**Kick-off memo: camera quadcopter**

Our toy and hobby shops want a ready-to-fly quadcopter for first-time pilots aged 14 and up. It holds its height by itself and has a WiFi camera. The pilot watches a live 1280 x 720 picture on a phone and keeps recordings on a microSD card (11 x 15 mm). We plan 50,000 a year. Factory cost with battery is to stay under 30 euros; handset and charger are budgeted apart.

Targets:

- Size with propellers turning: within a 500 mm square and 125 mm high.
- Flying mass: 350 g at most, battery and camera included.
- Thrust on a full battery: 1.4 N from each rotor.
- Hovering power: 40 W at most. Flight time: 0.12 h, a little over 7 minutes.
- Battery: the 7.4 V, 1,200 mAh pack that the shops stock. It is 35 mm wide, 70 to 72 mm long, 18 to 20.2 mm thick and weighs 64 g.
- Hard landing: 20 N on each foot at once, without damage.
- Use: outdoors and dry, up to 35 °C, from short grass and dusty ground.
- Battery and camera come off without tools. A propeller is changed with one small screwdriver.
- A short circuit or a blocked rotor must not start a fire.
- In daylight the pilot must be able to tell nose from tail. At dusk the craft must be visible from below.
- On the shelf it must look like a closed spaceship with bright metal parts, not like an open frame.

Beginners crash, so broken parts must be replaceable one by one. Materials, processes, suppliers and the drive are open. I want the drive and the power budget settled first, because the rest depends on them.

# The design

**What 40 W allows**

I aim for 280 g, but adding up the parts gives about 314 g, so I size for that: 3.08 N, or 0.77 N a rotor in hover. Four rotors at 1.4 N give 5.6 N, 1.8 times the weight.

Small propellers straight on small motors are the simplest drive. A 196 mm propeller needs about 13 mN·m at 3,700 rpm to hover, which is 5.0 W at the shaft. Ideal hovering power goes with one over the diameter, so a 100 mm propeller of the same quality needs 9.8 W. Four take 39 W before any motor loss, and the budget is gone.

Filling the 500 mm square also loses. With 235 mm discs on a 265 mm square, torque at equal thrust grows with diameter, to 13 x 235/196 = 15.6 mN·m. That is more than the motor and gear below can hold steadily, so the wheel would have to grow as well. I take 196 mm discs on a 255 mm square, which leaves 59 mm between discs. Hands reach for the battery plug through that gap, so each propeller needs a tip guard. That need is missed so far: the guard's shape, hold and weight have to be worked out, the weight against the 2 W left in hover.

**A cheap motor that needs a gear**

A brushless motor could turn the propeller directly, but each needs a three-phase controller. A brushed motor needs one MOSFET and a diode. At 30 euros for the whole craft, that decides it.

The N50 motor, 12 x 10 x 25 mm, gives 2.4 mN·m steadily and 4.3 mN·m at 3 A. One spur stage of 11 to 70 teeth at 92% turns this into 14 and 25 mN·m. The propeller asks 13 in hover and 24 at 1.4 N and 5,000 rpm. Both margins are thin.

The sum in hover is 20 W at the shafts, 22 W before the gears, about 14 W lost in the motors and 2.5 W for camera and lights: 38 W.

The wheel is acetal, module 0.4, with a 3 mm face. At 25 mN·m the tooth force is 25/14 = 1.8 N, under 5 MPa at the root. The pinion is brass and comes on the motor.

**A pod that fits under the blades**

The motor stands beside the rotor shaft, 16.2 mm inboard, so the two share their height. Its cap ends 95.5 mm above the floor, the blades pass about 4.5 mm over it, and the propeller tops out at 110 mm.

The 3 mm steel shaft runs in two 3 x 6 x 2 mm ball bearings, 20 mm apart between centres. Lift goes through the propeller's cross screw, the shaft and the wheel's hub into the lower bearing. Wheel and propeller trap the shaft between them with 0.4 mm of end float, so there is no circlip.

The can runs an estimated 60 K over the air, so 95 °C on a hot day. ABS softens near there, so carrier and cap are PA6. Both flats of the can need air, but plain windows of 8 x 15.5 mm would let fingers onto the hot metal. So 1 mm slats split each window into three slots 2 mm wide, and the can lies over 1 mm behind their face. The cap covers the whole end and comes down to the carrier, with like slots round the can's top 5 mm. The slats take a quarter of each window, so the can may run hotter than estimated; cooling is to be tested with them.

**Arms: tube, not moulding**

An arm moulded as a solid 5 mm square in ABS would bend about 11 mm under 1.4 N at the rotor, 140 mm beyond its socket. A pultruded carbon tube, 5 mm square with a 4 mm bore, bends about 0.3 mm and weighs 2.65 g. In a hard landing it sees 20 N x 157 mm = 3.1 N·m at the frame. With a section modulus of 15.8 mm³ that is 200 MPa, against some 800 MPa that pultruded carbon bears along its fibres.

The ABS centre frame is the weaker link. Two closed beams cross it, 8 mm wide and 8.7 mm high. The weakest section, beside the board's posts, carries 20 N x 176 mm = 3.5 N·m. With the floor, its modulus is about 115 mm³, so about 31 MPa; ABS yields near 42 MPa. Screws clamp each tube in its sockets, so a broken arm is replaced alone.

**Battery and camera hang below**

A pack on top would need a hatch in the canopy. I put it in a tray under the frame, where it slides in from behind until a barb snaps up. A foam cushion takes up the 2 mm spread in pack length. The camera slides onto hooks under the tray from the front, its body 34 mm clear of the floor. The pack's centre lies 8.5 mm behind the middle and the 16 g camera 24 mm ahead, so their moments largely cancel.

**The spaceship skin**

The ABS canopy has a 1.2 mm wall and is lacquered. Four ABS fairings hide the tubes and leads. They are metallised for the bright look and snap on with two pairs of hooks each. Front and rear, left and right differ, which costs four moulds. Red propellers in front and black behind show the nose. Under each arm a strip of white LEDs shines through a polycarbonate cover.

**Fifty thousand a year**

At this volume the plastic pieces are injection moulded, with 0.6 degrees of draft on most pulled faces. The spar sockets need slides. Narrow crush ribs grip bearings and motor; the motor's pocket is drafted and would not hold it true alone. Shafts are cut from bar and knurled by rolling, then ground, given their flat, drilled and plated. Foot pads and grommets are pressed in rubber and silicone; foam pieces are die cut. All four pods share one carrier, cap, wheel, shaft and leg. Within the pods, only propellers and motors come in two hands.

**Board, leads and fire**

The 45 x 45 mm flight board sits in four silicone grommets, away from rotor vibration. It carries gyro, accelerometer, barometer, radio and the motor switches. Inside the fairings, motor leads run beside the tubes and light leads pass under them; none crosses a moving joint.

Four motors at 3 A and at most 0.5 A for lights and camera make 12.5 A, so the plug is a 15 A type. The pack has a protection board against shorts. A blocked motor would draw 12.6 A, so each has a shunt, and the firmware, which is written apart, must cut the drives after 0.3 s. It can't cut a MOSFET that has failed shorted, so each motor also needs a fuse; rating and voltage drop have to be worked out. Lights and camera have a resettable fuse.

**Assembly and service**

1. Press the wheel on its shaft. Fit bearings, motor and cap in the carrier.
2. Push the shaft up from below and trap it with propeller and screw. Add leg and pad.
3. Clamp tubes to the frame and pods to the tubes.
4. Fit board, plugs, fairings and lights.
5. Screw on canopy and tray from below, then slide in camera and pack.

To change a propeller, the user undoes one screw and holds the wheel, or the shaft drops out.

**Check against the brief**

- Size: 451 mm square and 110 mm high without guards, which leaves them 24 mm a side; to be checked with them.
- Mass: about 314 g by estimate without guards, 36 g under the limit; to be weighed with them.
- Thrust 1.4 N: to be tested. Torque is 24 of 25 mN·m, on a full pack only; a half-used one gives about 1.2 N.
- 40 W: 38 W by calculation without guards, to be tested.
- 0.12 h: to be tested. At 40 W it takes 4.8 of the pack's 8.9 Wh.
- Stock pack: missed so far. The bay takes the whole range of sizes, but the thinnest pack can rise 2.5 mm behind a 2.6 mm barb whose crest is rounded by 0.3 mm, so it can slip out. The catch must reach higher and still let the pack in. How far its tongue can bend, with the screwdriver's hole through it, has to be worked out, and its hold tested.
- Live picture and card: met by the bought 1280 x 720 WiFi module and a 12 mm slot for the 11 mm card. The camera has no dampers, so the picture may shake; if it does in flight, they must be added.
- Height hold: barometer fitted; to be tested with the firmware.
- Hard landing: to be tested. Frame and tube are worked out above, but without the frame's notches, its loss of strength at 35 °C or crushing of the tube's 0.5 mm wall at the clamps. These, the leg and the carrier have to be worked out before a drop test of the whole arm.
- 35 °C: to be tested, since can temperature is an estimate.
- Grass and dust: to be tested. The gears run open, with only a guard round the wheel, and the camera's wire aerial hangs to 9 mm above the floor, so it must be led higher. The ball bearings are open too; shielded ones are 2.5 mm wide and need deeper seats.
- Pack and camera without tools, propeller with one screwdriver: met as drawn, with catches that let go at about 4 N and one screw per propeller. The pack's new catch must stay as easy.
- Fire: not met until each motor has its fuse, then to be tested. There is no switch; the plug is the only disconnect.
- Nose by day: the propellers' colours show it; from how far is to be tested.
- Lights at dusk: fitted; how far they can be seen is to be tested. They are all white, so they don't show the nose.
- Look: canopy and fairings cover the frame and shine, but gear rings, legs and tray stay in view; to be judged on a sample.
- Broken parts replaceable singly: met for most of airframe and drive, which are screwed, clamped, pressed or snapped. Whether a carrier's flattened ribs grip a second motor or bearing is to be tested; if not, the carrier goes with them. Wheel and shaft are changed as a pair, and the battery socket is soldered to the board's leads. Would you accept one spare for the pair, and a socket to solder on?
- Volume: the processes suit it, but cavities and cycle times for 200,000 of each shared pod piece a year have to be worked out.
- Cost: not costed. Brushed motors, common pods and snap fits serve it.

**Next**

1. Work out the tip guards, the motors' fuses, a surer catch for the pack and a higher path for the camera's aerial, and put them into the model that follows, which lacks them.
2. Redo size, mass and hover power, work out the hard landing and the moulds' cavities and cycle times, and add up the cost.
3. Build samples and run the tests listed above.
4. Release it only when they pass: guards, fuses, slats and catch all prevent injuries.

design.py (build123d, millimetres) builds the pieces and their assembly, and ends with product, the parts list, where each made piece names the folder of its shop programs. Its other words: bodies: what moves as one, the first standing still; joins: how the copies of a body hold; joints: a tree, each at 0 in the pose drawn; couples: gears, screws, belts and cables; followers: pushed along until they touch; cables: drawn only; order: each copy with the way it comes from, and how far; show: about six seconds of the product at work; limbs: a latch, tab or flap that bends as part of its piece; yearly: how many are made in a year; spec: the ratings, loads, sizes and flows of such a product; drives: what moves each axis; tools: tool points with their payload; balances: it walks, flies, swims or balances. Part 1 of 2:

FILE: design.py
"""Toy quadcopter with four geared brushed motors, height hold and a WiFi camera. The nose points to -y."""

import functools
import math
from itertools import pairwise

from build123d import *


# ---------------------------------------------------------------- layout
SQUARE = 255
ARM = SQUARE / math.sqrt(2)
Z_PROP = 110  # top of the propellers
Z_SPAR = 77  # axis of the spars; airframe pieces have their origin here
Z_RING = 66  # top of the gear rings; pod pieces have their origin here, on the rotor's axis, with x outward
# name, heading of the arm, sense seen from above (1 anticlockwise), angle of the blades
ROTORS = [("front left", -45, -1, 49), ("front right", -135, 1, 128), ("rear right", 135, -1, 219), ("rear left", 45, 1, -39)]
DRAFT = 0.6
SLOPE = math.tan(math.radians(DRAFT))
WALL = 1.2
PILOT = {1.4: 1.1, 1.7: 1.35, 2: 1.6}  # for thread-forming screws
CLEAR = {1.4: 1.6, 1.7: 1.9, 2: 2.2}
BOSS = {1.4: 3.2, 1.7: 3.8, 2: 4.4}

# ---------------------------------------------------------------- canopy
CANOPY_WALL = 1.2
RIM = [(-145, 9), (-105, 0.5), (-60, -4.5), (0, -5), (60, -4), (120, 8)]  # y, z of the lower edge
# y, half width, base, half width and height of the cockpit's foot, ridge
HULL = [(-138, 4, 5, 2.5, 10, 13), (-120, 13, 1, 9.5, 10, 17), (-100, 23.5, -2, 18, 12, 22), (-80, 31.5, -5, 25, 14, 27), (-62, 38, -7, 29, 16, 30), (-42, 41, -7, 31.5, 18, 32),
        (-20, 42, -7, 32, 19, 33), (2, 41.5, -7, 29, 20, 33), (22, 43.5, -7, 22, 20, 32), (42, 37, -7, 13, 20, 30), (62, 26, -6, 10, 18, 27), (85, 17, -2, 8, 15, 23), (102, 14, 1, 6.5, 13, 19.5),
        (113, 7, 3, 5, 11, 17)]
NOSE, TAIL = 5, 8  # depth of the rounded ends
# y, inner side, outer side, base, crest
BULGE = [(11, 25, 37, -7, 14), (24, 18, 40, -7, 18), (40, 10, 42, -7, 21), (58, 5, 40, -6, 22), (76, 2, 35, -4, 21), (92, 1, 29.5, -1, 18), (105, 1, 25, 2, 15)]
BULGE_NOSE, BULGE_TAIL = 6, 8
SCOOP_APEX, SCOOP_OUTER, SCOOP_INNER = (30.5, 7), (50, 37), (16, 44)  # the step behind each cheek
SCOOP_FLOOR, SCOOP_RISE, SCOOP_LEAN = 9, 14, 12
FIN = [(46, 22, 28), (93, 15, 31), (109, 10, 16)]  # y, root, crest
FIN_HALF = 2.2
CANOPY_POSTS = [(32, -6, 10), (-32, -6, 10), (0, -36, 21), (0, 36, 20)]  # x, y, height of the joint
ARCH_PLAY = 0.25

# ---------------------------------------------------------------- arms
SPAR, SPAR_BORE, SPAR_FROM, SPAR_TO = 5, 4, 12, 151
SPAR_SEAT = SPAR + 0.1  # the sockets, before their screws draw them shut
FAIRING_WALL, FAIRING_TOP, FAIRING_RIM, FAIRING_END = 1.0, 6.5, -5, 144.5
# along the arm, rim and top edge on the steep side, top edge and rim on the wide side
FRONT_FAIRING = [(34, -22, -20, 9, 18.5), (44, -22, -20, 7, 16), (54, -22, -20, 5, 13.5), (64, -21.5, -19, 4.5, 12.5), (70, -17.5, -14.5, 4.5, 12.5), (77, -13.5, -10.5, 4.5, 13), (96, -11.5, -8.5, 5.5, 14),
                 (110, -9.5, -7, 5.5, 12.5), (126, -7.5, -5, 4.5, 11), (141, -8.5, -6, 5, 10.5), (146, -7, -6, 5, 7)]
REAR_FAIRING = [(34, -17, -15, 2, 15), (46, -17, -15, 2, 12.5), (64, -16.5, -14.5, 2.5, 11.5), (72, -12.5, -10.5, 3, 11.5), (90, -11.5, -9.5, 3.5, 11.5), (110, -10, -8, 4.5, 11),
                (126, -8, -6, 5, 10), (141, -8.5, -6.5, 5, 9.5), (146, -7, -6, 5, 7)]
FRONT_ROOT, REAR_ROOT = [(30, 26), (70, -26)], [(44, 26), (44, 7.8), (70, -26)]  # the inner ends, under the canopy
WINDOWS, WINDOW = (77.5, 125.5), (4, 5.3)
HOOK_WIDTH, HOOK_WALL, HOOK_BARB, HOOK_RAMP = 3, 1.2, 0.5, 0.35
SADDLE = 59  # steadies the inner end on the spar
STOP_AT, STOP_HEIGHT, STOP_RIB, STOP_PLAY, STOP_LEAD_IN = 140, 1.5, 1, 0.25, 0.3  # a lug on the pod's socket and a rib behind it keep the fairing from sliding inward
DIMPLE_AT, DIMPLE, DIMPLE_DEPTH = (69, -5), 2.5, 0.2
COVER_AT, COVER_LENGTH, COVER_WIDTH, COVER_DEPTH, COVER_WALL = 100, 72, 10, 6.2, 1.15  # light cover
COVER_SCREWS, COVER_SCREW_V = 24, 7.2
STRIP, STRIP_HOLES, STRIP_Z = (64, 6, 0.8), 48, -1.4  # light strip
STRIP_PADS, STRIP_PAD_HOLE = [(-29.5, 1.4), (-29.5, -1.4)], 0.6

# ---------------------------------------------------------------- pods
MODULE, PINION_TEETH, GEAR_TEETH, SHIFT, BACKLASH = 0.4, 11, 70, 0.3, 0.05
CENTRES = MODULE * (PINION_TEETH + GEAR_TEETH) / 2
RATIO = GEAR_TEETH / PINION_TEETH
RING_OUT, RING_IN, RING_THICK, SKIRT, SPOKE = 43, 32, 2, 3, 2
EAR_END, EAR_HALF, EAR_SCREW = -22.3, 12.5, (-19.3, 10.5)
MOTOR_D, MOTOR_FLATS, MOTOR_LENGTH, MOTOR_SHAFT, MOTOR_STICKOUT, MOTOR_TAG, ARMATURE_D = 12, 10, 25, 1.5, 6, 3.2, 7.4  # motor N50
MOTOR_VENT, MOTOR_VENT_PITCH, MOTOR_VENT_Z = (2, 15.5), 3, 9.3  # slots, three a side, that let the propeller's wash onto the can and keep fingers off it
BEARING_BORE, BEARING_D, BEARING_WIDTH, TOWER_D, TOWER_TOP = 3, 6, 2, 9, 20  # seats for the open bearing MR63
BALL, BALL_CIRCLE = 0.8, 4.4
CRUSH_RIB, CRUSH = 1, 0.1  # ribs that grip the bearings and the motor, and how far each is flattened
SOCKET_FROM, SOCKET_TO, SOCKET_Z = 138 - ARM, SPAR_TO - ARM, Z_SPAR - Z_RING
SOCKET_TOP = SOCKET_Z + SPAR / 2 + WALL
CLAMP_X, CLAMP_Z, CLAMP_PAD, SLIT = SOCKET_FROM + 4, SOCKET_Z - 5, 1.2, 1
# lower edge of the carrier's arm, from the socket's mouth to the ring
CARRIER_KEEL = [(SOCKET_FROM, SOCKET_Z - 7.5), (CLAMP_X + 2.5, SOCKET_Z - 7.5), (CLAMP_X + 5, SOCKET_Z - 3.7), (SOCKET_TO - 1, SOCKET_Z - 3.7), (EAR_END - 1.5, -RING_THICK)]
CAP_HALF, CAP_WALL, CAP_TOP, CAP_SKIRT, CAP_SCREW_X, CAP_POST = 6.4, 1.05, 29.5, 9, -25.8, 20
CAP_HEEL, CAP_HEEL_TOP, CAP_BROW, CAP_LIP, CAP_DIMPLE, CAP_BLEND = 145 - ARM, 18.5, -25.8, -8.8, (2, 0.12), 0.7
GEAR_TOP, GEAR_FACE, GEAR_RIM, GEAR_HUB, GEAR_BORE, GEAR_HUB_END = -2.5, 3, 24, 6, 2.9, -9
GEAR_HOLE, GEAR_HOLE_CIRCLE, NOSE_D, END_FLOAT = 7, 15.6, 4.8, 0.2
PINION_FACE, PINION_BORE = 4, MOTOR_SHAFT - 0.01  # the motor comes with it on
SHAFT_FROM, SHAFT_LENGTH, SHAFT_D, SHAFT_CHAMFER, KNURL_LENGTH, SHAFT_HOLE, PIN_Z = -7.8, 42, 2.99, 0.3, 5, 1.5, 31  # the knurl's crests are ground to the same diameter
SHAFT_FLAT, FLAT_LENGTH = 1.1, 6.5  # the flat, from the axis, that clocks the propeller and sets its height
LEG_TOP, LEG_FOOT = (17.4, 20.6), (15.5, 17.7)  # inner and outer radius of the leg's blade
LEG_OUTLINE = [(-4.2, 14), (-26, 8), (-58, 4.6), (-64, 4.3)]  # height, half width
LEG_WINDOW, LEG_SCREW = [(-13, 5.5), (-36, 2.4)], (19.4, 0)
PAD, PAD_HEIGHT, PAD_GRIP = (7, 13), 7.5, 0.15

# ---------------------------------------------------------------- propellers
PROP_RADIUS, TIP_ROUND = 98, 3.5
BLADE_PLAN = [(9, -9.5), (19, -17), (PROP_RADIUS, -6.5), (PROP_RADIUS, 7), (9, 9.5)]  # trailing edge, tip, leading edge
# radius, height of the mean line under the hub's top, pitch angle, thickness, half chord
BLADE = [(0, -1.4, 0, 2.2, 12), (5, -1.4, 1, 2.2, 12), (11, -2.2, 9, 2.0, 14), (20, -3.2, 17, 1.8, 17), (40, -3.2, 17, 1.4, 15), (70, -2.6, 15, 1.1, 11), (114, -1.8, 10, 0.8, 8)]
CAMBER, BLADE_EDGE = 0.004, 0.75
HUB_CROWN, CROWN_FOOT, CROWN_FLANK, HUB_MOUTH = 9, 1.3, 70, 4.2  # the flat round the bore, which blends into the blades
HUB_D, HUB_BORE = 7, 3.05
HUB_LENGTH = Z_PROP - Z_RING - TOWER_TOP - END_FLOAT
HUB_KEY = Z_RING + SHAFT_FROM + SHAFT_LENGTH - FLAT_LENGTH - Z_PROP  # underside of the key, which stands on the end of the shaft's flat
HUB_PIN, HUB_SEAT, HUB_RIB = Z_RING + PIN_Z - Z_PROP, 3, 5.2  # cross screw

FRAME_D, FRAME_FLOOR, FRAME_TOP, FRAME_BEAM, FRAME_CORE = 70, -SPAR / 2 - WALL, 5, 8, 4
SOCKET_MOUTH, FRAME_SLIT, FRAME_CLAMP = 40, 10, (36, 5.6)
SHELF_RAMP, SHELF_RISE, SHELF_KERB, SHELF_HOOK, SHELF_BARB = (41, 48), 2.5, 3, (58, 62.5), 0.4  # the tail that leads the pack in and holds its socket
POST_D, POST_WELL = 7.2, 4.6
BOARD, BOARD_THICK, BOARD_Z, BOARD_HOLES = 45, 1.0, 6, (22, 38)
DAMPER_D, DAMPER_NECK, DAMPER_BORE, DAMPER_UNDER, DAMPER_OVER, DAMPER_SQUEEZE = 6.4, 4.8, 3.4, 2, 1.2, 0.4
SPIGOT_TOP = BOARD_Z + BOARD_THICK + DAMPER_OVER - DAMPER_SQUEEZE
WASHER = (2.2, 5, 0.3)  # ISO 7089 M2
POWER_LEAD, COMB = 2.2, (5.2, 33, 10)  # the comb grips the battery leads on their way to the board
BAY_WIDTH, BAY_FRONT, BAY_REAR, BAY_DEPTH, TRAY_SCREWS = 36, -29.5, 45, 20.5, (46, 18)  # takes packs 18 to 20.2 thick and 70 to 72 long
BAY_FLARE_FROM, BAY_FLARE, BAY_KERB, TRAY_THICK = 22, 2.5, 5, 1.4
TRAY_UNDER = FRAME_FLOOR - BAY_DEPTH - TRAY_THICK
BATTERY, BATTERY_END = (35, 71, 18.7), 44  # two-cell pack, 1200 mAh
CUSHION = (24, 12, 4)  # squeezed to 2.5, it holds the pack against the barb
TONGUE, TONGUE_LENGTH, TONGUE_TAB, BARB, BARB_WIDTH, PLAY = 18, 22, 8, 2.6, 12, 0.25  # lets go at about 4 N
CAMERA_TONGUE, CAMERA_TONGUE_LENGTH, CAMERA_BARB, CAMERA_WINDOW = (20, 8), 12, 1.1, 8  # width at root and tip; lets go at about 4 N
CAMERA_Y, CAMERA_WIDTH, CAMERA_LENGTH, CAMERA_DEPTH, CAMERA_ROUND, CAMERA_LIP = -24, 28, 42.5, 16, 3.5, 2
CAMERA_HOOKS, CAMERA_HOOK, CAMERA_LEAD_IN, CAMERA_SCREWS, CAMERA_CORED = (-25, -7), 6, 0.7, [(-7.5, 2), (7.5, 2)], 6
CAMERA_CATCH = CAMERA_Y + CAMERA_LENGTH / 2 + CAMERA_TONGUE_LENGTH
LEAF_WIDTH, LEAF_ROOT, LEAF_TIP, LEAF_GAP, LEAF_PRELOAD = 7, -8, 6, 1.1, 0.4  # the lid's leaf, which presses it onto the hooks with about 1.2 N
CAMERA_BOARD, CAMERA_BOARD_Z, LENS_D, LENS_Z, CAMERA_PORT_Y, CAMERA_AERIAL = (23, 39, 1), -14, 8, -8.5, -14, (-8, 15)
CARD_SLOT, CARD_SCOOP = (12, 1.8), (8, 4.4)  # for a microSD card, 11 x 15
# sockets on the flight board, JST XH and Molex PicoBlade: pitch, pins, body, offset of the body from the pins, drill, plug's height over the board, length of the solder tails
SOCKETS = {"motor": (2.5, 2, (7.4, 5.75, 7), -0.5, 1.0, 9.5, 3.4), "light": (1.25, 2, (4.25, 3.2, 4.2), 0.45, 0.5, 5.7, 2.3), "camera": (1.25, 3, (5.5, 3.2, 4.2), 0.45, 0.5, 5.7, 2.3)}
MOTOR_SOCKET, LIGHT_SOCKET, CAMERA_SOCKET = (18.2, 9.7), (19.5, 2.7), (4.2, -19.6)  # all tails hang beside the frame's beams
BATTERY_PADS, BATTERY_PAD_HOLE, AERIAL_PAD, AERIAL_HOLE = [(3, 19.8), (-3, 19.8)], 1.6, (-4.5, -20.3), 0.6
BAROMETER, FOAM, TAPE_THICK, TAPE_WINDOW = (-11.9, 0.7), (10.5, 10.5, 3), 1.5, 4.5  # the sensor, 1 high, stands free in the tape's window
PLUG, PLUG_CORNER, PLUG_LENGTH, PLUG_NOSE, SOCKET_LENGTH, PLUG_PITCH, PLUG_WAIST = (10.2, 5.2), 1.2, 12.4, 6, 13.7, 5, (-12.2, -9.2, 0.4)  # connector XT30, with the recess that it is gripped by
PLUG_AT, PLUG_GRIP, BALANCE_AT = (0, 65, FRAME_FLOOR + SHELF_RISE + WALL + PLUG[1] / 2), 0.04, (-13, 66, -12)

BOTTOM = (Align.CENTER, Align.CENTER, Align.MIN)


# ---------------------------------------------------------------- features that many pieces share
def peg(d, z0, z1, mode=Mode.ADD, draft=DRAFT):
    """A round boss or hole at the current places: d across at z0, narrowing by its draft toward z1."""
    far = d / 2 - abs(z1 - z0) * math.tan(math.radians(draft))
    with Locations((0, 0, min(z0, z1))):
        if draft:
            Cone(*((d / 2, far) if z1 > z0 else (far, d / 2)), abs(z1 - z0), align=BOTTOM, mode=mode)
        else:
            Cylinder(d / 2, abs(z1 - z0), align=BOTTOM, mode=mode)


def slab(x, y, z, mode=Mode.ADD):
    """A block between two values on each axis."""
    with Locations((sum(x) / 2, sum(y) / 2, sum(z) / 2)):
        Box(abs(x[1] - x[0]), abs(y[1] - y[0]), abs(z[1] - z[0]), mode=mode)


def dimple(d, depth):
    """A shallow round dent at the current places."""
    ball = (d**2 / 4 + depth**2) / (2 * depth)
    with Locations((0, 0, ball - depth)):
        Sphere(ball, rotation=(90, 0, 0), mode=Mode.SUBTRACT)


def outline(points, plane=Plane.XY):
    """A flat face through the points, facing along the plane's normal."""
    area = sum(a[0] * b[1] - b[0] * a[1] for a, b in pairwise([*points, points[0]]))
    return Face(Wire.make_polygon([plane.from_local_coords(p) for p in (points if area > 0 else points[::-1])]))


def smooth(rows, spots):
    """Rows at the given values of their first number, on curves that pass through the given rows and never overshoot them."""
    rates = [[(v - u) / (b[0] - a[0]) for u, v in zip(a, b)] for a, b in pairwise(rows)]
    slopes = [rates[0], *([2 * p * q / (p + q) if p * q > 0 else 0 for p, q in zip(a, b)] for a, b in pairwise(rates)), rates[-1]]
    out = []
    for spot in spots:
        k = min(max(sum(row[0] <= spot for row in rows) - 1, 0), len(rows) - 2)
        h = rows[k + 1][0] - rows[k][0]
        t = (spot - rows[k][0]) / h
        out.append([(1 + 2 * t) * (1 - t) ** 2 * a + t * (1 - t) ** 2 * h * p + t * t * (3 - 2 * t) * b + t * t * (t - 1) * h * q for a, b, p, q in zip(rows[k], rows[k + 1], slopes[k], slopes[k + 1])])
    return out


def inset(before, points, after, step, wall):
    """A section's control points moved in by the wall, square to the surface; its feet go down by as much, to open the shell."""
    normals = [(b - a).normalized().rotate(Axis.Z, 90) for a, b in pairwise(points)]
    moved = []
    for k, (point, m, n) in enumerate(zip(points, [normals[0], *normals], [*normals, normals[-1]])):
        way = (m + n) / (1 + m.dot(n))
        moved.append(point + way * wall * math.hypot(1, (after[k] - before[k]).dot(way.normalized()) / step))
    for foot, above in ((0, 1), (-1, -2)):
        moved[foot] += (moved[foot] - moved[above]).normalized() * abs(wall)
    return moved


def skin(rows, section, degrees, plane, wall=0.0, ends=(0, 0), count=30):
    """A smooth solid along the plane's normal. section gives a row's control points, which make curves of these degrees; ends: the depth of a dome at each end.
    With a wall it is the room inside; with a negative one, the solid grown by that much."""
    first, last = rows[0][0], rows[-1][0]
    bunched = lambda t: (1 - math.cos(math.pi * t)) / 2 if any(ends) else t
    wires = []
    for k in range(count):
        start, stop = first + wall * bool(ends[0]), last - wall * bool(ends[1])
        at = start + (stop - start) * bunched(k / (count - 1))
        before, points, after = ([Vector(p) for p in section(*row[1:])] for row in smooth(rows, (at - 1, at, at + 1)))
        if wall:
            points = inset(before, points, after, 2, wall)
        middle = (points[0] + points[-1]) / 2
        for depth, reach in zip(ends, (at - start, stop - at)):
            if reach < depth - wall and depth:
                points = [middle + (p - middle) * math.sqrt(1 - (0.97 * (1 - reach / (depth - wall))) ** 2) for p in points]
        placed, edges = [plane.from_local_coords((p.X, p.Y, at)) for p in points], []
        for degree in degrees:
            edges.append(Edge.make_bezier(*placed[: degree + 1]) if degree > 1 else Edge.make_line(*placed[:2]))
            placed = placed[degree:]
        wires.append(Wire([*edges, Edge.make_line(edges[-1] @ 1, edges[0] @ 0)]))
    return Solid.make_loft(wires)


ALONG_Y = Plane((0, 0, 0), x_dir=(-1, 0, 0), z_dir=(0, 1, 0))


def tooth_outline(teeth, shift):
    """An involute wheel of 20 degrees pressure angle, with a tooth on +x."""
    pitch, pressure = MODULE * teeth / 2, math.radians(20)
    base, tip, root = pitch * math.cos(pressure), pitch + MODULE * (1 + shift), pitch - MODULE * (1.25 - shift)
    involute = lambda r: math.tan(a := math.acos(min(base / r, 1))) - a
    half = lambda r: (MODULE * (math.pi / 2 + 2 * shift * math.tan(pressure)) - BACKLASH) / (2 * pitch) + involute(pitch) - involute(r)
    spot = lambda k, r, side: Vector(r, 0).rotate(Axis.Z, 360 * k / teeth + side * math.degrees(half(r)))
    foot, edges = max(root, base), []
    for k in range(teeth):
        edges += [Edge.make_three_point_arc(*(spot(k, r, side) for r in (foot, (foot + tip) / 2, tip))) for side in (-1, 1)]
        edges += [Edge.make_line(spot(k, tip, -1), spot(k, tip, 1)), Edge.make_line(spot(k, root, 1), spot(k + 1, root, -1))]
        edges += [Edge.make_line(spot(k, root, side), spot(k, foot, side)) for side in (-1, 1) if root < foot]
    face = Face(Wire(edges))
    return face if face.normal_at().Z > 0 else -face


# ---------------------------------------------------------------- arm fairings
def fairing_section(steep, steep_top, wide_top, wide):
    foot, shoulder = FAIRING_RIM - 1, FAIRING_TOP - 3
    return [(wide, foot), (wide - 0.15 * (wide - wide_top) - 0.2, shoulder), (wide_top, FAIRING_TOP), (steep_top, FAIRING_TOP), (steep + 0.3, shoulder), (steep, foot)]


@functools.cache
def fairing_body(front, wall=0.0):
    return skin(FRONT_FAIRING if front else REAR_FAIRING, fairing_section, (2, 1, 2), Plane.YZ, wall, count=30)


@functools.cache
def fairing_bounds(front):
    """What is kept of the loft: from the slanted root to the pod, above the rim."""
    root = FRONT_ROOT if front else REAR_ROOT
    with BuildPart() as bounds:
        extrude(outline([*root, (FAIRING_END, -26), (FAIRING_END, 26)], Plane.XY.offset(FAIRING_RIM)), 20, taper=1)
    return bounds.part


@functools.cache
def fairing_windows():
    """The windows over the hooks; their cores go down to the barbs and form the ramps that hold the spar."""
    with BuildPart() as windows:
        with BuildSketch(Plane.XY.offset(FAIRING_TOP + 1)):
            with Locations(*[(u, 0) for u in WINDOWS]):
                Rectangle(*WINDOW)
        extrude(amount=-(FAIRING_TOP + 1 + SPAR / 2 + HOOK_RAMP), taper=DRAFT)
        ramp = [(SPAR / 2 - HOOK_BARB, -SPAR / 2 - HOOK_RAMP), (SPAR / 2 + HOOK_BARB, -SPAR / 2 + HOOK_RAMP), (SPAR, FAIRING_TOP + 2)]
        extrude(outline(ramp + [(-v, z) for v, z in ramp[::-1]], Plane.YZ), FAIRING_END, mode=Mode.INTERSECT)
    return windows.part


@functools.cache
def fairing_room(front):
    """The inside, with the hooks and seats for the spar, the rib that drops behind the pod's lug, and the bosses for the light cover."""
    seat, side = -SPAR / 2, SPAR / 2 + 0.05
    hook = [(side + HOOK_WALL + 0.15, FAIRING_TOP), (side + HOOK_WALL, seat - 2.2), (side + 0.3, seat - 2.2), (side - HOOK_BARB, seat - 0.8), (side - HOOK_BARB, FAIRING_TOP)]
    with BuildPart() as bosses:
        with Locations(*[(COVER_AT + way * COVER_SCREWS / 2, COVER_SCREW_V) for way in (-1, 1)]):
            peg(BOSS[1.7] - 0.4, FAIRING_RIM, FAIRING_TOP, draft=-DRAFT)
            peg(PILOT[1.7] + 0.05, FAIRING_RIM, FAIRING_TOP, Mode.SUBTRACT)
    with BuildPart() as hooks:
        for u in WINDOWS:
            extrude(outline(hook, Plane.YZ.offset(u)), HOOK_WIDTH, both=True)
        mirror(about=Plane.XZ)
        with BuildSketch(Plane.XY.offset(FAIRING_TOP)):
            with Locations(*[(u, 0) for u in WINDOWS]):
                Rectangle(HOOK_WIDTH, 2 * SPAR)
        extrude(amount=FAIRING_RIM - FAIRING_TOP, taper=DRAFT, mode=Mode.INTERSECT)
    with BuildPart() as room:
        add(fairing_body(front, FAIRING_WALL))
        add(hooks.part, mode=Mode.SUBTRACT)
        with Locations(*[(u + way * 5, 0) for u in WINDOWS for way in (-1, 1)]):
            slab((-0.55, 0.55), (-SPAR / 2, SPAR / 2), (SPAR / 2, FAIRING_TOP), Mode.SUBTRACT)
        fork = [(side + HOOK_WALL + 0.1, FAIRING_TOP), (side + HOOK_WALL, 0), (side + 0.3, 0), (side, 0.6), (side - 0.02, SPAR / 2)]
        extrude(outline(fork + [(-v, z) for v, z in fork[::-1]], Plane.YZ.offset(SADDLE)), 0.55, both=True, mode=Mode.SUBTRACT)
        face, crest = STOP_AT + STOP_PLAY, FAIRING_TOP - FAIRING_WALL - STOP_HEIGHT
        slab((face, face + STOP_RIB), (-SPAR / 2, SPAR / 2), (crest, FAIRING_TOP), Mode.SUBTRACT)
        add(bosses.part, mode=Mode.SUBTRACT)
    return room.part


@functools.cache
def fairing_outside(front):
    with BuildPart() as outside:
        add(fairing_body(front))
        add(fairing_bounds(front), mode=Mode.INTERSECT)
        with Locations((*DIMPLE_AT, FAIRING_TOP)):
            dimple(DIMPLE, DIMPLE_DEPTH)
    return outside.part


@functools.cache
def fairing(front):
    with BuildPart() as shell:
        add(fairing_outside(front))
        add(fairing_room(front), mode=Mode.SUBTRACT)
        add(fairing_windows(), mode=Mode.SUBTRACT)
    return shell.part


def other_hand(piece):
    with BuildPart() as mirrored:
        mirror(piece, about=Plane.XZ)
    return mirrored.part


def make_front_left_fairing():
    return fairing(True)


def make_front_right_fairing():
    return other_hand(fairing(True))


def make_rear_right_fairing():
    return fairing(False)


def make_rear_left_fairing():
    return other_hand(fairing(False))


# ---------------------------------------------------------------- canopy
def hull_section(half, base, foot, foot_z, ridge):
    rise, flank = foot_z - base, half - foot
    side = [(half, base), (half - 0.04 * rise, base + 0.62 * rise), (foot + 0.8 * flank, foot_z - 0.1 * flank - 0.02 * rise), (foot, foot_z), (0.72 * foot, ridge - 0.34 * (ridge - foot_z))]
    return [*side, (0, ridge), *[(-x, z) for x, z in side[::-1]]]


def bulge_section(inner, outer, base, crest):
    middle, half, rise = (inner + outer) / 2, (outer - inner) / 2, crest - base
    side = [(half, base), (half - 0.03 * rise, base + 0.68 * rise), (0.66 * half, crest)]
    return [*[(middle + x, z) for x, z in side], (middle, crest), *[(middle - x, z) for x, z in side[::-1]]]


def scoop(wall):
    """The step behind a cheek; with a wall, as the inside sees it."""
    apex, outer, inner = Vector(SCOOP_APEX), Vector(SCOOP_OUTER), Vector(SCOOP_INNER)
    floor = Plane((*SCOOP_APEX, SCOOP_FLOOR), x_dir=(1, 0, 0), z_dir=Vector(0, 0, 1).rotate(Axis.X, SCOOP_RISE))
    sides = [Plane((*SCOOP_APEX, SCOOP_FLOOR + 10), z_dir=(end - apex).normalized().rotate(Axis.Z, turn) + Vector(0, 0, math.tan(math.radians(SCOOP_LEAN)))) for end, turn in ((outer, 90), (inner, -90))]
    with BuildPart() as step:
        slab((10, 60), (-10, 75), (0, 40))
        for plane in (floor, *sides):
            split(bisect_by=plane.offset(-wall))
    return step.part


def fin(wall):
    """The fin on the spine; with a wall, its room."""
    ridge = [(y + way * wall, crest - wall) for (y, _, crest), way in zip(FIN, (1, 0, -1))]
    sections = []
    for (y, crest), (_, root, _) in zip(ridge, FIN):
        half, foot, plane = FIN_HALF - wall, root - 2 * wall, ALONG_Y.offset(y)
        spot = lambda x, z: plane.from_local_coords((x, z))
        wide, shoulder = half + 0.03 * (crest - foot), crest - 0.8 * half
        sections.append(Wire([Edge.make_line(spot(wide, foot), spot(half, shoulder)), Edge.make_three_point_arc(spot(half, shoulder), spot(0, crest), spot(-half, shoulder)),
                              Edge.make_line(spot(-half, shoulder), spot(-wide, foot)), Edge.make_line(spot(-wide, foot), spot(wide, foot))]))
    return Solid.make_loft(sections, ruled=True)


@functools.cache
def canopy_body(wall=0.0):
    """Hull, scoops, bulges and fin as one solid; with a wall, the room inside."""
    step, bulge = scoop(wall), skin(BULGE, bulge_section, (3, 3), ALONG_Y, wall, (BULGE_NOSE, BULGE_TAIL), 20)
    with BuildPart() as body:
        add(skin(HULL, hull_section, (3, 2, 2, 3), ALONG_Y, wall, (NOSE, TAIL), 36))
        add([step, step.mirror(Plane.YZ)], mode=Mode.SUBTRACT)
        add([bulge, bulge.mirror(Plane.YZ)])
        add(fin(wall))
    return body.part


@functools.cache
def canopy_room():
    with BuildPart() as bosses:
        with Locations(*CANOPY_POSTS):
            peg(BOSS[2] - 0.2, 0, 14, draft=-DRAFT)
            peg(PILOT[2] + 0.05, 0, 14, Mode.SUBTRACT)
    with BuildPart() as room:
        add(canopy_body(CANOPY_WALL))
        add(bosses.part, mode=Mode.SUBTRACT)
    return room.part


@functools.cache
def canopy_underside():
    """All that lies under the canopy's rim, and the arches for the four fairings."""
    with BuildPart() as under:
        with BuildSketch(Plane.YZ):
            with BuildLine():
                Spline(*RIM)
                Polyline(RIM[-1], (140, RIM[-1][1]), (140, -30), (-160, -30), (-160, RIM[0][1]), RIM[0])
            make_face()
        extrude(amount=70, both=True)
        for name, heading, sense, _ in ROTORS:
            arch = fairing_body("front" in name, -ARCH_PLAY)
            add((arch if sense < 0 else arch.mirror(Plane.XZ)).rotate(Axis.Z, heading))
    return under.part


def make_canopy():
    with BuildPart() as canopy:
        add(canopy_body())
        add(canopy_room(), mode=Mode.SUBTRACT)
        add(canopy_underside(), mode=Mode.SUBTRACT)
    return canopy.part


# ---------------------------------------------------------------- propellers
def blade_sections(half_width, closed):
    """Sections across the twisted blades, from tip to tip; closed gives the outline from the mean line's points and the thickness at each."""
    rows = [(-r, z, -angle, thick, chord) for r, z, angle, thick, chord in BLADE[:0:-1]] + BLADE
    wires = []
    for x, z, angle, thick, chord in smooth(rows, [BLADE[-1][0] * k / 35 for k in range(-35, 36, 2)]):
        across = [half_width * k / 6 for k in range(-6, 7)]
        mean = [Vector(x, y, z + y * math.tan(math.radians(angle)) - CAMBER * y * y) for y in across]
        wires.append(closed(mean, [BLADE_EDGE + (thick - BLADE_EDGE) * math.exp(-2.5 * (y / chord) ** 2) for y in across]))
    return wires


def airfoil(mean, thick):
    back, face = ([p + Vector(0, 0, way * t / 2) for p, t in zip(mean, thick)] for way in (1, -1))
    steps = list(range(len(mean)))
    return Wire([Edge.make_spline(back, parameters=steps), Edge.make_line(back[-1], face[-1]), Edge.make_spline(face[::-1], parameters=steps), Edge.make_line(face[0], back[0])])


HUB_SIDE = Plane((0, 0, HUB_PIN), x_dir=(1, 0, 0), z_dir=(0, 1, 0))


@functools.cache
def hub_cross_hole():
    with BuildPart() as hole:
        with Locations(HUB_SIDE):
            peg(3, HUB_SEAT, HUB_D, draft=0)
            peg(CLEAR[1.4], 0, HUB_D, draft=0)
            peg(PILOT[1.4], -HUB_RIB - 0.5, 0, draft=0)
    return hole.part


@functools.cache
def hub_mouth():
    """The upper bore, with the key that lies on the shaft's flat."""
    face, top = -SHAFT_FLAT - 0.03, HUB_KEY + FLAT_LENGTH
    with BuildPart() as mouth:
        peg(HUB_MOUTH, 0.5, HUB_KEY)
        peg(HUB_MOUTH + 0.6, 0, -0.4, draft=45)
        extrude(outline([(face, HUB_KEY), (face - FLAT_LENGTH * SLOPE, top), (-HUB_D, top), (-HUB_D, HUB_KEY)], Plane.YZ), HUB_D, both=True, mode=Mode.SUBTRACT)
    return mouth.part


@functools.cache
def make_anticlockwise_propeller():
    with BuildPart() as propeller:
        add(Solid.make_loft(blade_sections(18, airfoil)))
        with BuildSketch(Plane.XY.offset(-15)) as plan:
            add(outline(BLADE_PLAN + [(-x, -y) for x, y in BLADE_PLAN]))
            fillet([v for v in plan.vertices() if abs(v.X) == PROP_RADIUS], TIP_ROUND)
            fillet([v for v in plan.vertices() if abs(v.X) == BLADE_PLAN[1][0]], 1.5)
        extrude(amount=20, mode=Mode.INTERSECT)
        peg(HUB_CROWN + 2 * CROWN_FOOT * math.tan(math.radians(CROWN_FLANK)), -CROWN_FOOT, 0, draft=CROWN_FLANK)
        peg(HUB_D + 0.3, -1, 1 - HUB_LENGTH)
        peg(NOSE_D, 1 - HUB_LENGTH, -HUB_LENGTH, draft=0)
        with BuildSketch(Plane.XZ):  # rib that takes the cross screw's thread
            with Locations((0, HUB_PIN)):
                Circle(1.5)
            add(outline([(-1.5, HUB_PIN), (1.5, HUB_PIN), (1.65, -1.6), (-1.65, -1.6)]))
        rib = extrude(amount=HUB_RIB + 1, mode=Mode.PRIVATE)
        add(rib.split(Plane((0, -HUB_RIB, HUB_PIN), z_dir=(0, 1, SLOPE))))
        with BuildSketch(Plane.XZ):  # rib over the screw's head, which balances the other
            add(outline([(-1.5, HUB_PIN + 2.4), (1.5, HUB_PIN + 2.4), (1.6, -1.6), (-1.6, -1.6)]))
        rib = extrude(amount=-HUB_RIB - 1, mode=Mode.PRIVATE)
        add(rib.split(Plane((0, HUB_RIB, HUB_PIN), z_dir=(0, -1, SLOPE))))
        add(hub_mouth(), mode=Mode.SUBTRACT)
        peg(HUB_BORE, HUB_KEY, -HUB_LENGTH, Mode.SUBTRACT, draft=0)
        add(hub_cross_hole(), mode=Mode.SUBTRACT)
    return propeller.part


def make_clockwise_propeller():
    return other_hand(make_anticlockwise_propeller())


# ---------------------------------------------------------------- pods
def ring_outline(shrink=0.0):
    """The gear ring with its two ears."""
    r, corner = RING_OUT / 2 - shrink, Vector(EAR_END + shrink, EAR_HALF - shrink)
    touch = corner.normalized().rotate(Axis.Z, -math.degrees(math.acos(r / corner.length))) * r
    with BuildSketch() as ring:
        with BuildLine():
            Polyline(touch, corner, (corner.X, -corner.Y), (touch.X, -touch.Y))
            ThreePointArc((touch.X, -touch.Y), (r, 0), touch)
        make_face()
    return ring.sketch


def can_outline(grow):
    """The motor's flat-sided section, grown all round."""
    with BuildSketch() as can:
        Circle(MOTOR_D / 2 + grow)
        Rectangle(2 * MOTOR_D, MOTOR_FLATS + 2 * grow, mode=Mode.INTERSECT)
    return can.sketch


EAR_SCREWS = [(EAR_SCREW[0], way * EAR_SCREW[1]) for way in (1, -1)]
LEG_SCREWS = [*EAR_SCREWS, LEG_SCREW]
CARRIER_HALF = SPAR / 2 + WALL
CLAMP_SIDE = Plane((CLAMP_X, 0, CLAMP_Z), x_dir=(1, 0, 0), z_dir=(0, 1, 0))


@functools.cache
def carrier_socket():
    with BuildPart() as socket:
        slab((SOCKET_FROM - 1, SOCKET_TO), (-SPAR_SEAT / 2, SPAR_SEAT / 2), (SOCKET_Z - SPAR_SEAT / 2, SOCKET_Z + SPAR_SEAT / 2))
        with BuildSketch(Plane.YZ.offset(SOCKET_FROM - 0.1)):
            with Locations((0, SOCKET_Z)):
                Rectangle(SPAR + 0.7, SPAR + 0.7)
        extrude(amount=0.7, taper=30)
    return socket.part


def bearing_seat(face, way):
    """The room for a bearing, from the tower's end inward: a lead-in, and a bore with six ribs."""
    with BuildPart() as seat:
        peg(BEARING_D - CRUSH / 2, face, face + way * BEARING_WIDTH, draft=0)
        with PolarLocations((BEARING_D + CRUSH_RIB) / 2 - CRUSH, 6):
            peg(CRUSH_RIB, face, face + way * BEARING_WIDTH, Mode.SUBTRACT, draft=0)
        peg(BEARING_D + 0.4, face, face + way * 0.4, draft=45)
    return seat.part


@functools.cache
def carrier_hollows():
    """What opens downward: the clamp's slit, the well of the cap's screw and the lower bearing's seat."""
    with BuildPart() as hollows:
        with BuildSketch(Plane.XY.offset(CLAMP_Z - 3)):
            with Locations((SOCKET_TO - 1, 0)):
                Rectangle(SOCKET_TO - SOCKET_FROM, SLIT + 0.15, align=(Align.MAX, Align.CENTER))
        extrude(amount=SOCKET_Z - SPAR / 2 - CLAMP_Z + 3, taper=DRAFT)
        with Locations((CAP_SCREW_X, 0)):
            peg(4, -RING_THICK, CAP_POST - 1.5)
        add(bearing_seat(-RING_THICK, 1))
    return hollows.part


@functools.cache
def carrier_vents():
    with BuildPart() as vents:
        with BuildSketch(Plane.XZ):
            with Locations((-CENTRES, MOTOR_VENT_Z)):
                with GridLocations(MOTOR_VENT_PITCH, 1, 3, 1):
                    RectangleRounded(*MOTOR_VENT, 0.9)
        extrude(amount=MOTOR_D, both=True)
    return vents.part


@functools.cache
def motor_pocket():
    """12.1 x 10.1 at its floor."""
    with BuildPart() as pocket:
        with BuildSketch():
            with Locations((-CENTRES, 0)):
                add(can_outline(0.05))
        extrude(amount=TOWER_TOP, taper=-0.9)
    return pocket.part


@functools.cache
def carrier_clamp_hole():
    with BuildPart() as hole:
        with Locations(CLAMP_SIDE):
            peg(3.6, CARRIER_HALF, MOTOR_D, draft=0)
            peg(CLEAR[1.7], 0, MOTOR_D, draft=0)
            peg(PILOT[1.7], -CARRIER_HALF - CLAMP_PAD - 0.2, 0, draft=0)
    return hole.part


def motor_rib():
    """A rib in the motor's pocket: its sides have draft, its narrow crest has none."""
    crest, top = MOTOR_D / 2 - CRUSH, TOWER_TOP - 5
    with BuildPart() as rib:
        extrude(outline([(-CRUSH_RIB / 2 + 0.1, -0.5), (CRUSH_RIB / 2 - 0.1, -0.5), (0.15, top), (-0.15, top)], Plane.YZ.offset(crest)), 0.7)
        split(bisect_by=Plane((crest, 0, top - 1), z_dir=(3, 0, -1)))
    return rib.part


def make_motor_carrier():
    with BuildPart() as arm:
        with BuildSketch(Plane.XY.offset(-RING_THICK)):
            with Locations((SOCKET_FROM, 0)):
                Rectangle(-CENTRES - SOCKET_FROM, 2 * CARRIER_HALF + 0.4, align=(Align.MIN, Align.CENTER))
        extrude(amount=SOCKET_TOP + RING_THICK, taper=DRAFT)
        extrude(outline([*CARRIER_KEEL, (0, -RING_THICK), (0, TOWER_TOP), (SOCKET_FROM, TOWER_TOP)], Plane.XZ), SPAR, both=True, mode=Mode.INTERSECT)
    with BuildPart() as carrier:
        with BuildSketch():
            add(ring_outline())
            Circle(RING_IN / 2, mode=Mode.SUBTRACT)
            Rectangle(CENTRES, TOWER_D - 1, align=(Align.MAX, Align.CENTER))
            with Locations(*LEG_SCREWS):
                Circle(CLEAR[2] / 2, mode=Mode.SUBTRACT)
        extrude(amount=-RING_THICK)
        with BuildSketch(Plane.XY.offset(-RING_THICK)):  # guard round the gear, which centres the leg
            Circle(RING_IN / 2 + WALL)
            Circle(RING_IN / 2, mode=Mode.SUBTRACT)
            with Locations((-13, 0)):
                Rectangle(RING_IN, RING_OUT, align=(Align.MAX, Align.CENTER), mode=Mode.SUBTRACT)
        extrude(amount=-SKIRT)
        spoke = [(0, -RING_THICK), (RING_IN / 2 + 1, -RING_THICK), (RING_IN / 2 + 1, 0), (0, 4)]
        with BuildPart(mode=Mode.PRIVATE) as rib:
            extrude(outline([(-SPOKE / 2, -RING_THICK), (SPOKE / 2, -RING_THICK), (SPOKE / 2 - 0.2, 4), (0.2 - SPOKE / 2, 4)], Plane.YZ), RING_OUT)
            extrude(outline(spoke, Plane.XZ), SPOKE, both=True, mode=Mode.INTERSECT)
        with PolarLocations(0, 3, -90, 270):
            add(rib.part)
        peg(TOWER_D + 0.4, -RING_THICK, TOWER_TOP)
        with BuildSketch(Plane.XY.offset(-RING_THICK)):
            with Locations((-CENTRES, 0)):
                add(can_outline(0.15 + WALL))
        extrude(amount=TOWER_TOP + RING_THICK, taper=DRAFT)
        with Locations((CAP_SCREW_X, 0)):
            peg(6.2, SOCKET_TOP, CAP_POST)
        with BuildSketch():  # web from the motor to the tower
            Rectangle(CENTRES, WALL + 0.4, align=(Align.MAX, Align.CENTER))
        extrude(amount=TOWER_TOP - 2, taper=DRAFT)
        add(arm.part)
        face, crest = STOP_AT - ARM, SOCKET_TOP + STOP_HEIGHT  # lug that stops the fairing
        lug = [(face - WALL, SOCKET_TOP), (face, SOCKET_TOP), (face, crest - STOP_LEAD_IN), (face - STOP_LEAD_IN, crest), (face - WALL, crest)]
        extrude(outline(lug, Plane.XZ), SPAR / 2, both=True)
        with BuildSketch(Plane.XY.offset(CARRIER_KEEL[0][1])):  # pad that lengthens the clamp screw's thread
            with Locations((CLAMP_X, -CARRIER_HALF)):
                Rectangle(BOSS[1.7] + 0.4, 2 * CLAMP_PAD)
        extrude(amount=CLAMP_Z + BOSS[1.7] / 2 - CARRIER_KEEL[0][1], taper=DRAFT)
        add(motor_pocket(), mode=Mode.SUBTRACT)
        with Locations(*[Pos(-CENTRES, 0) * Rot(0, 0, turn) for turn in (35, -35, 145, -145)]):
            add(motor_rib())
        with Locations((-CENTRES, 0)):
            peg(6, -RING_THICK, 0, Mode.SUBTRACT, draft=0)
        peg(BEARING_D - 0.7, TOWER_TOP, -RING_THICK, Mode.SUBTRACT)
        with Locations((CAP_SCREW_X, 0)):
            peg(CLEAR[1.7], CAP_POST - 2, CAP_POST, Mode.SUBTRACT, draft=0)
        for hollow in (bearing_seat(TOWER_TOP, -1), carrier_socket(), carrier_hollows(), carrier_vents(), carrier_clamp_hole()):
            add(hollow, mode=Mode.SUBTRACT)
    return carrier.part


@functools.cache
def cap_body(wall=0.0):
    """The cap's wedge; with a wall, the room inside."""
    slant = math.atan2(CAP_TOP - CAP_HEEL_TOP, CAP_BROW - CAP_HEEL)
    corner = wall * math.tan(slant / 2)
    heel = CAP_HEEL_TOP + wall * math.tan(slant) - wall / math.cos(slant)
    side = [(CAP_HEEL - 1, 0), (0, 0), (0, CAP_TOP - wall), (CAP_BROW + corner, CAP_TOP - wall), (CAP_HEEL - 1, heel - (wall + 1) * math.tan(slant))]
    with BuildPart() as body:
        with BuildSketch(Plane.XY.offset(CAP_SKIRT - wall)):
            with Locations((CAP_HEEL + wall, 0)):
                Rectangle(CAP_LIP - CAP_HEEL - 2 * wall, 2 * (CAP_HALF - wall), align=(Align.MIN, Align.CENTER))
        extrude(amount=CAP_TOP, taper=DRAFT)
        extrude(outline(side, Plane.XZ), 2 * CAP_HALF, both=True, mode=Mode.INTERSECT)
        fillet([edge for edge in body.edges() if edge.bounding_box().min.Z > CAP_SKIRT + 1], 0.3 if wall else CAP_BLEND)
    return body.part


@functools.cache
def cap_underside():
    """Under the cap's lower edge, which steps up over the socket and the leads and onto the motor pocket, and the slots between the slats round the motor's end."""
    step = [(-50, 0), (-50, SOCKET_TOP + 0.2), (CAP_HEEL + 1.5, SOCKET_TOP + 0.2), (CAP_HEEL + 3, CAP_SKIRT), (CAP_BROW + 2, CAP_SKIRT), (CAP_BROW + 4, TOWER_TOP), (0, TOWER_TOP), (0, 0)]
    with BuildPart() as under:
        extrude(outline(step, Plane.XZ), 20, both=True)
        with BuildSketch(Plane.XY.offset(TOWER_TOP - 1)):
            with Locations((-CENTRES, 0)):
                with GridLocations(MOTOR_VENT_PITCH, 1, 3, 1):
                    Rectangle(MOTOR_VENT[0], 2 * MOTOR_D)
            with Locations((CAP_LIP, 0)):
                with GridLocations(1, MOTOR_VENT_PITCH, 1, 3):
                    Rectangle(5, MOTOR_VENT[0])
        extrude(amount=MOTOR_LENGTH - TOWER_TOP + 1, taper=DRAFT)
    return under.part


@functools.cache
def cap_room():
    with BuildPart() as room:
        add(cap_body(CAP_WALL))
        with Locations((CAP_SCREW_X, 0)):
            peg(BOSS[1.7] - 0.2, CAP_POST, CAP_TOP, Mode.SUBTRACT, draft=-DRAFT)
            peg(PILOT[1.7] + 0.05, CAP_POST, CAP_TOP - CAP_WALL - 0.8)
        with BuildSketch(Plane.XY.offset(MOTOR_LENGTH)):  # ribs that hold the motor down, on both sides of its shaft
            with Locations((CAP_SCREW_X + 4, 0), (-CENTRES + 5.6, 0)):
                Rectangle(6, 1)
        extrude(amount=CAP_TOP - MOTOR_LENGTH, taper=-DRAFT, mode=Mode.SUBTRACT)
    return room.part


def make_motor_cap():
    with BuildPart() as cap:
        add(cap_body())
        add(cap_room(), mode=Mode.SUBTRACT)
        add(cap_underside(), mode=Mode.SUBTRACT)
        rise = (CAP_TOP - CAP_HEEL_TOP) / (CAP_BROW - CAP_HEEL)
        with Locations(Pos((CAP_BROW + CAP_LIP) / 2, 0, CAP_TOP), Pos(CAP_BROW - 3, 0, CAP_TOP - 3 * rise) * Rot(0, -math.degrees(math.atan(rise)), 0)):
            dimple(*CAP_DIMPLE)
    return cap.part


def make_main_gear():
    with BuildPart() as gear:
        extrude(tooth_outline(GEAR_TEETH, -SHIFT).moved(Pos(0, 0, GEAR_TOP)), -GEAR_FACE)
        for face, way in ((GEAR_TOP, -1), (GEAR_TOP - GEAR_FACE, 1)):
            peg(GEAR_RIM, face, face + way * (GEAR_FACE - WALL) / 2, Mode.SUBTRACT, draft=10)
        with PolarLocations(GEAR_HOLE_CIRCLE / 2, 4, 45):
            peg(GEAR_HOLE, GEAR_TOP, GEAR_TOP - GEAR_FACE, Mode.SUBTRACT, draft=0)
        peg(GEAR_HUB, GEAR_TOP, GEAR_HUB_END)
        peg(NOSE_D, GEAR_TOP, -RING_THICK - END_FLOAT, draft=0)
        peg(GEAR_BORE, 0, SHAFT_FROM, Mode.SUBTRACT, draft=0)  # press fit on the knurl
        peg(GEAR_BORE + 0.3, -RING_THICK - END_FLOAT, GEAR_TOP, Mode.SUBTRACT, draft=30)
    return gear.part


def make_pinion():
    with BuildPart() as pinion:
        extrude(tooth_outline(PINION_TEETH, SHIFT), PINION_FACE)
        peg(PINION_BORE, 0, PINION_FACE, Mode.SUBTRACT, draft=0)
    return pinion.part


def make_rotor_shaft():
    with BuildPart() as shaft:
        Cylinder(SHAFT_D / 2, SHAFT_LENGTH, align=BOTTOM)
        chamfer(shaft.edges().filter_by(GeomType.CIRCLE), SHAFT_CHAMFER)
        slab((-SHAFT_D, SHAFT_D), (-SHAFT_FLAT, -SHAFT_D), (SHAFT_LENGTH - FLAT_LENGTH, SHAFT_LENGTH), Mode.SUBTRACT)
        with Locations((0, 0, PIN_Z - SHAFT_FROM)):
            Cylinder(SHAFT_HOLE / 2, 2 * SHAFT_D, rotation=(90, 0, 0), mode=Mode.SUBTRACT)
    return shaft.part


@functools.cache
def leg_blade(grip=0.0):
    """The curved blade under the ring's outer side; less the grip all round, the foot pad's pocket."""
    top, foot = LEG_OUTLINE[0][0], LEG_OUTLINE[-1][0]
    with BuildPart() as blade:
        revolve(outline([(LEG_TOP[0] + grip, top), (LEG_TOP[1] - grip, top), (LEG_FOOT[1] - grip, foot), (LEG_FOOT[0] + grip, foot)], Plane.XZ.rotated((0, 0, -80))), Axis.Z, 160)
        extrude(outline([(half - grip, z) for z, half in LEG_OUTLINE] + [(grip - half, z) for z, half in LEG_OUTLINE[::-1]], Plane.YZ), RING_OUT, mode=Mode.INTERSECT)
    return blade.part


@functools.cache
def leg_window():
    with BuildPart() as window:
        with BuildSketch(Plane.YZ.offset(RING_OUT / 2 + 1)) as frame:
            add(outline([(half, z) for z, half in LEG_WINDOW] + [(-half, z) for z, half in LEG_WINDOW[::-1]]))
            fillet(frame.vertices(), 2)
        extrude(amount=-9, taper=1.5)
    return window.part


def make_leg():
    with BuildPart() as leg:
        with BuildSketch(Plane.XY.offset(-RING_THICK)):
            add(ring_outline(0.4))
            Circle(LEG_TOP[0], mode=Mode.SUBTRACT)
            Rectangle(RING_OUT, 2 * EAR_SCREW[1] - BOSS[2] - 1, align=(Align.MAX, Align.CENTER), mode=Mode.SUBTRACT)
        extrude(amount=LEG_OUTLINE[0][0] + RING_THICK)
        add(leg_blade())
        add(leg_window(), mode=Mode.SUBTRACT)
        with Locations(*EAR_SCREWS):
            peg(BOSS[2], -RING_THICK, -RING_THICK - 6.5)
        with Locations(LEG_SCREW):
            peg(2 * (LEG_SCREW[0] - LEG_TOP[0]) - 0.1, -RING_THICK, -RING_THICK - 8)
        with Locations(*LEG_SCREWS):
            peg(PILOT[2], -RING_THICK, -RING_THICK - 6.8, Mode.SUBTRACT, draft=0)
    return leg.part


def make_foot_pad():
    with BuildPart() as pad:
        with BuildSketch(Plane.XY.offset(PAD_HEIGHT - Z_RING)):
            with Locations((sum(LEG_FOOT) / 2 - 0.2, 0)):
                RectangleRounded(*PAD, 3)
        extrude(amount=-PAD_HEIGHT, taper=2)
        fillet(pad.edges().group_by(Axis.Z)[0], 1.5)
        add(leg_blade(PAD_GRIP), mode=Mode.SUBTRACT)
    return pad.part


# ---------------------------------------------------------------- centre frame and tray
def corners(spans):
    return [(x * spans[0] / 2, y * spans[1] / 2) for x, y in ((1, -1), (-1, -1), (-1, 1), (1, 1))]


def frame_socket(heading, side):
    """The room for a spar, the narrower core beyond its stop, and the slit that its clamp screw draws shut. Two cores meet in the middle; the other two end at their wall."""
    end = 0 if side > 0 else FRAME_BEAM / 2 - 0.4
    with BuildPart() as socket:
        slab((SPAR_FROM, SOCKET_MOUTH + 1), (-SPAR_SEAT / 2, SPAR_SEAT / 2), (-SPAR_SEAT / 2, SPAR_SEAT / 2))
        extrude(Plane.YZ.offset(SPAR_FROM) * Face.make_rect(FRAME_CORE, SPAR_SEAT), end - SPAR_FROM, taper=DRAFT)
        extrude(Plane.YZ.offset(SOCKET_MOUTH + 0.1) * Face.make_rect(SPAR + 0.7, SPAR + 0.7), -0.7, taper=30)
        slab((SOCKET_MOUTH - FRAME_SLIT, SOCKET_MOUTH + 1), (0, side * (FRAME_CLAMP[1] + 3)), (0.5, 0.5 + SLIT))
    return socket.part.rotate(Axis.Z, heading)


SHELF_INSIDE = PLUG[0] / 2 + 0.05
SHELF_OUTSIDE, SHELF_END, SHELF_TOP = SHELF_INSIDE + WALL + 0.15, PLUG_AT[1] - 0.5, PLUG_AT[2] + PLUG[1] / 2 + 0.05


def shelf_line(lift):
    """The tail's underside, raised by lift; its ramp of 20 degrees turns the pack's upper edge down into the bay."""
    return [(y, FRAME_FLOOR + rise + lift) for y, rise in zip((COMB[1], *SHELF_RAMP, SHELF_END), (0, 0, SHELF_RISE, SHELF_RISE))]

@functools.cache
def shelf_underside():
    """The room under the tail, and the windows under the hooks, which follow the socket's one square and one cut corner."""
    socket = [(-PLUG[0], FRAME_FLOOR), (SHELF_INSIDE + 1, FRAME_FLOOR), (SHELF_INSIDE + 1, SHELF_TOP - PLUG_CORNER - 1), (SHELF_INSIDE - PLUG_CORNER, SHELF_TOP), (-PLUG[0], SHELF_TOP)]
    with BuildPart() as under:
        with BuildSketch(Plane.XY.offset(FRAME_FLOOR)):
            with Locations(*[(side * (SHELF_INSIDE - 0.6), sum(SHELF_HOOK) / 2) for side in (1, -1)]):
                Rectangle(1.4, SHELF_HOOK[1] - SHELF_HOOK[0] + 0.8)
        extrude(amount=SHELF_TOP - FRAME_FLOOR, taper=DRAFT)
        extrude(outline(socket, Plane.XZ), -SHELF_END, mode=Mode.INTERSECT)
        extrude(outline([*shelf_line(0)[1:], (SHELF_END, FRAME_FLOOR)], Plane.YZ), SHELF_OUTSIDE, both=True)
    return under.part


def frame_shelf():
    """The tail. The battery's socket snaps in from above, against two stops and with a rib in its waist, so that the plug's push and pull end here."""
    outside, seat, back = SHELF_OUTSIDE, shelf_line(WALL)[-1][1], PLUG_AT[1] - SOCKET_LENGTH
    waist = (PLUG_AT[1] + PLUG_WAIST[0] + 0.05, PLUG_AT[1] + PLUG_WAIST[1] - 0.05)
    kerb = [(SHELF_INSIDE, FRAME_FLOOR), (outside, FRAME_FLOOR), (outside - 0.08, SHELF_KERB), (SHELF_INSIDE + 0.08, SHELF_KERB)]
    tip = PLUG[0] / 2 - SHELF_BARB - 0.05
    with BuildPart() as shelf:
        extrude(outline([(tip, SHELF_HOOK[0]), (outside, SHELF_HOOK[0]), (outside, SHELF_HOOK[1]), (tip, SHELF_HOOK[1])], Plane.XY.offset(seat)), SHELF_TOP + 1.4 - seat, taper=DRAFT)
        split(bisect_by=Plane((tip, 0, SHELF_TOP + 0.4), z_dir=Vector(1, 0, 0).rotate(Axis.Y, 30)))  # the hook's lead-in
        extrude(outline(shelf_line(0) + shelf_line(WALL)[::-1], Plane.YZ), outside, both=True)
        extrude(outline(kerb, Plane.XZ.offset(-COMB[1])), COMB[1] - waist[1])
        slab((SHELF_INSIDE - PLUG_CORNER, outside - 0.5), (back - WALL, back - 0.05), (seat, SHELF_KERB))
        slab((SHELF_INSIDE - PLUG_WAIST[2], outside - 0.5), waist, (seat, SHELF_KERB))
        slab((0, outside - 0.5), waist, (seat, seat + PLUG_WAIST[2] - 0.05))
        mirror(about=Plane.YZ)
        add(shelf_underside(), mode=Mode.SUBTRACT)
    return shelf.part


@functools.cache
def frame_wells():
    """The hollows of the posts through which the canopy's screws are driven, and the cores of the board's posts."""
    with BuildPart() as wells:
        for x, y, z in CANOPY_POSTS:
            with Locations((x, y)):
                peg(POST_WELL + 0.2, FRAME_FLOOR, z - WALL)
        with Locations(*corners(BOARD_HOLES)):
            peg(CLEAR[2] + 0.6, FRAME_FLOOR, 1)
    return wells.part


def make_centre_frame():
    floor = FRAME_FLOOR + WALL
    with BuildPart() as frame:
        with BuildSketch(Plane.XY.offset(FRAME_FLOOR)):
            Circle(FRAME_D / 2)
            with Locations(*[post[:2] for post in CANOPY_POSTS]):
                Circle(POST_D / 2 + 1.4)
        extrude(amount=WALL)
        revolve(outline([(FRAME_D / 2, floor), (FRAME_D / 2 - 0.1, floor + 3), (FRAME_D / 2 - WALL, floor + 3), (FRAME_D / 2 - WALL - 0.1, floor)], Plane.XZ), Axis.Z)  # rim
        # Two closed beams carry the arms' bending across. With the floor each has a section modulus of 115 mm3, and bears 4.8 N m, or 27 N on each foot in a hard landing.
        for turn in (45, -45):
            with BuildSketch(Plane.XY.offset(FRAME_FLOOR).rotated((0, 0, turn))):
                Rectangle(2 * SOCKET_MOUTH, FRAME_BEAM + 0.1)
            extrude(amount=FRAME_TOP - FRAME_FLOOR, taper=DRAFT)
        for _, heading, side, _ in ROTORS:
            with BuildSketch(Plane.XY.offset(FRAME_FLOOR).rotated((0, 0, heading))):
                with Locations((FRAME_CLAMP[0], side * FRAME_CLAMP[1])):
                    Circle(BOSS[2] / 2)
                with Locations((FRAME_CLAMP[0], side * FRAME_CLAMP[1] / 2)):
                    Rectangle(BOSS[2], FRAME_CLAMP[1])
            extrude(amount=FRAME_TOP - FRAME_FLOOR, taper=DRAFT)
            add(frame_socket(heading, side), mode=Mode.SUBTRACT)
            with Locations(Rot(0, 0, heading) * Pos(FRAME_CLAMP[0], side * FRAME_CLAMP[1])):
                peg(CLEAR[1.7], 1, FRAME_TOP, Mode.SUBTRACT, draft=0)
                peg(PILOT[1.7] + 0.05, 1, FRAME_FLOOR, Mode.SUBTRACT)
        add(frame_shelf())
        with Locations(*corners(BOARD_HOLES)):
            peg(DAMPER_D + 1, FRAME_TOP, BOARD_Z - DAMPER_UNDER - 0.3, Mode.SUBTRACT, draft=5)  # keeps the beam off the damper
            peg(DAMPER_D - 0.8, floor, BOARD_Z - DAMPER_UNDER)
            peg(DAMPER_BORE + 0.05, BOARD_Z - DAMPER_UNDER, SPIGOT_TOP)
            peg(PILOT[1.7] + 0.05, SPIGOT_TOP, 1, Mode.SUBTRACT)
        with BuildSketch(Plane.XY.offset(floor)):
            with Locations((0, COMB[1])):
                Rectangle(2 * COMB[0] + POWER_LEAD + 3.6, 1.8)
        extrude(amount=COMB[2] + POWER_LEAD - floor, taper=DRAFT)
        with BuildSketch(Plane.XZ.offset(-COMB[1])):
            with Locations(*[(side * COMB[0], COMB[2] + POWER_LEAD) for side in (1, -1)]):
                SlotCenterToCenter(2 * POWER_LEAD, POWER_LEAD - 0.2, rotation=90)
        extrude(amount=2, both=True, mode=Mode.SUBTRACT)
        with Locations(*corners(TRAY_SCREWS)):
            peg(BOSS[2], floor, floor + 4.5)
            peg(PILOT[2] + 0.05, floor + 4.5, FRAME_FLOOR, Mode.SUBTRACT)
        for x, y, z in CANOPY_POSTS:
            with Locations((x, y)):
                peg(POST_D, floor, z)
                peg(CLEAR[2], z - WALL, z, Mode.SUBTRACT, draft=0)
        add(frame_wells(), mode=Mode.SUBTRACT)
    return frame.part


TRAY_FLOOR = TRAY_UNDER + TRAY_THICK
LID_HALF = CAMERA_WIDTH / 2 + CAMERA_LIP
HOOK_UNDER = TRAY_UNDER - WALL - PLAY


def bay_outline(grow, rear):
    """The bay from above, grown all round; its sides flare toward the mouth."""
    half, flare = BAY_WIDTH / 2 + grow, BAY_FLARE * (rear - BAY_FLARE_FROM) / (BAY_REAR - BAY_FLARE_FROM)
    side = [(half, BAY_FRONT - grow), (half, BAY_FLARE_FROM), (half + flare, rear)]
    with BuildSketch() as bay:
        add(outline(side + [(-x, y) for x, y in side[::-1]]))
        fillet(bay.vertices().group_by(Axis.Y)[0], 0.6 + grow)
    return bay.sketch
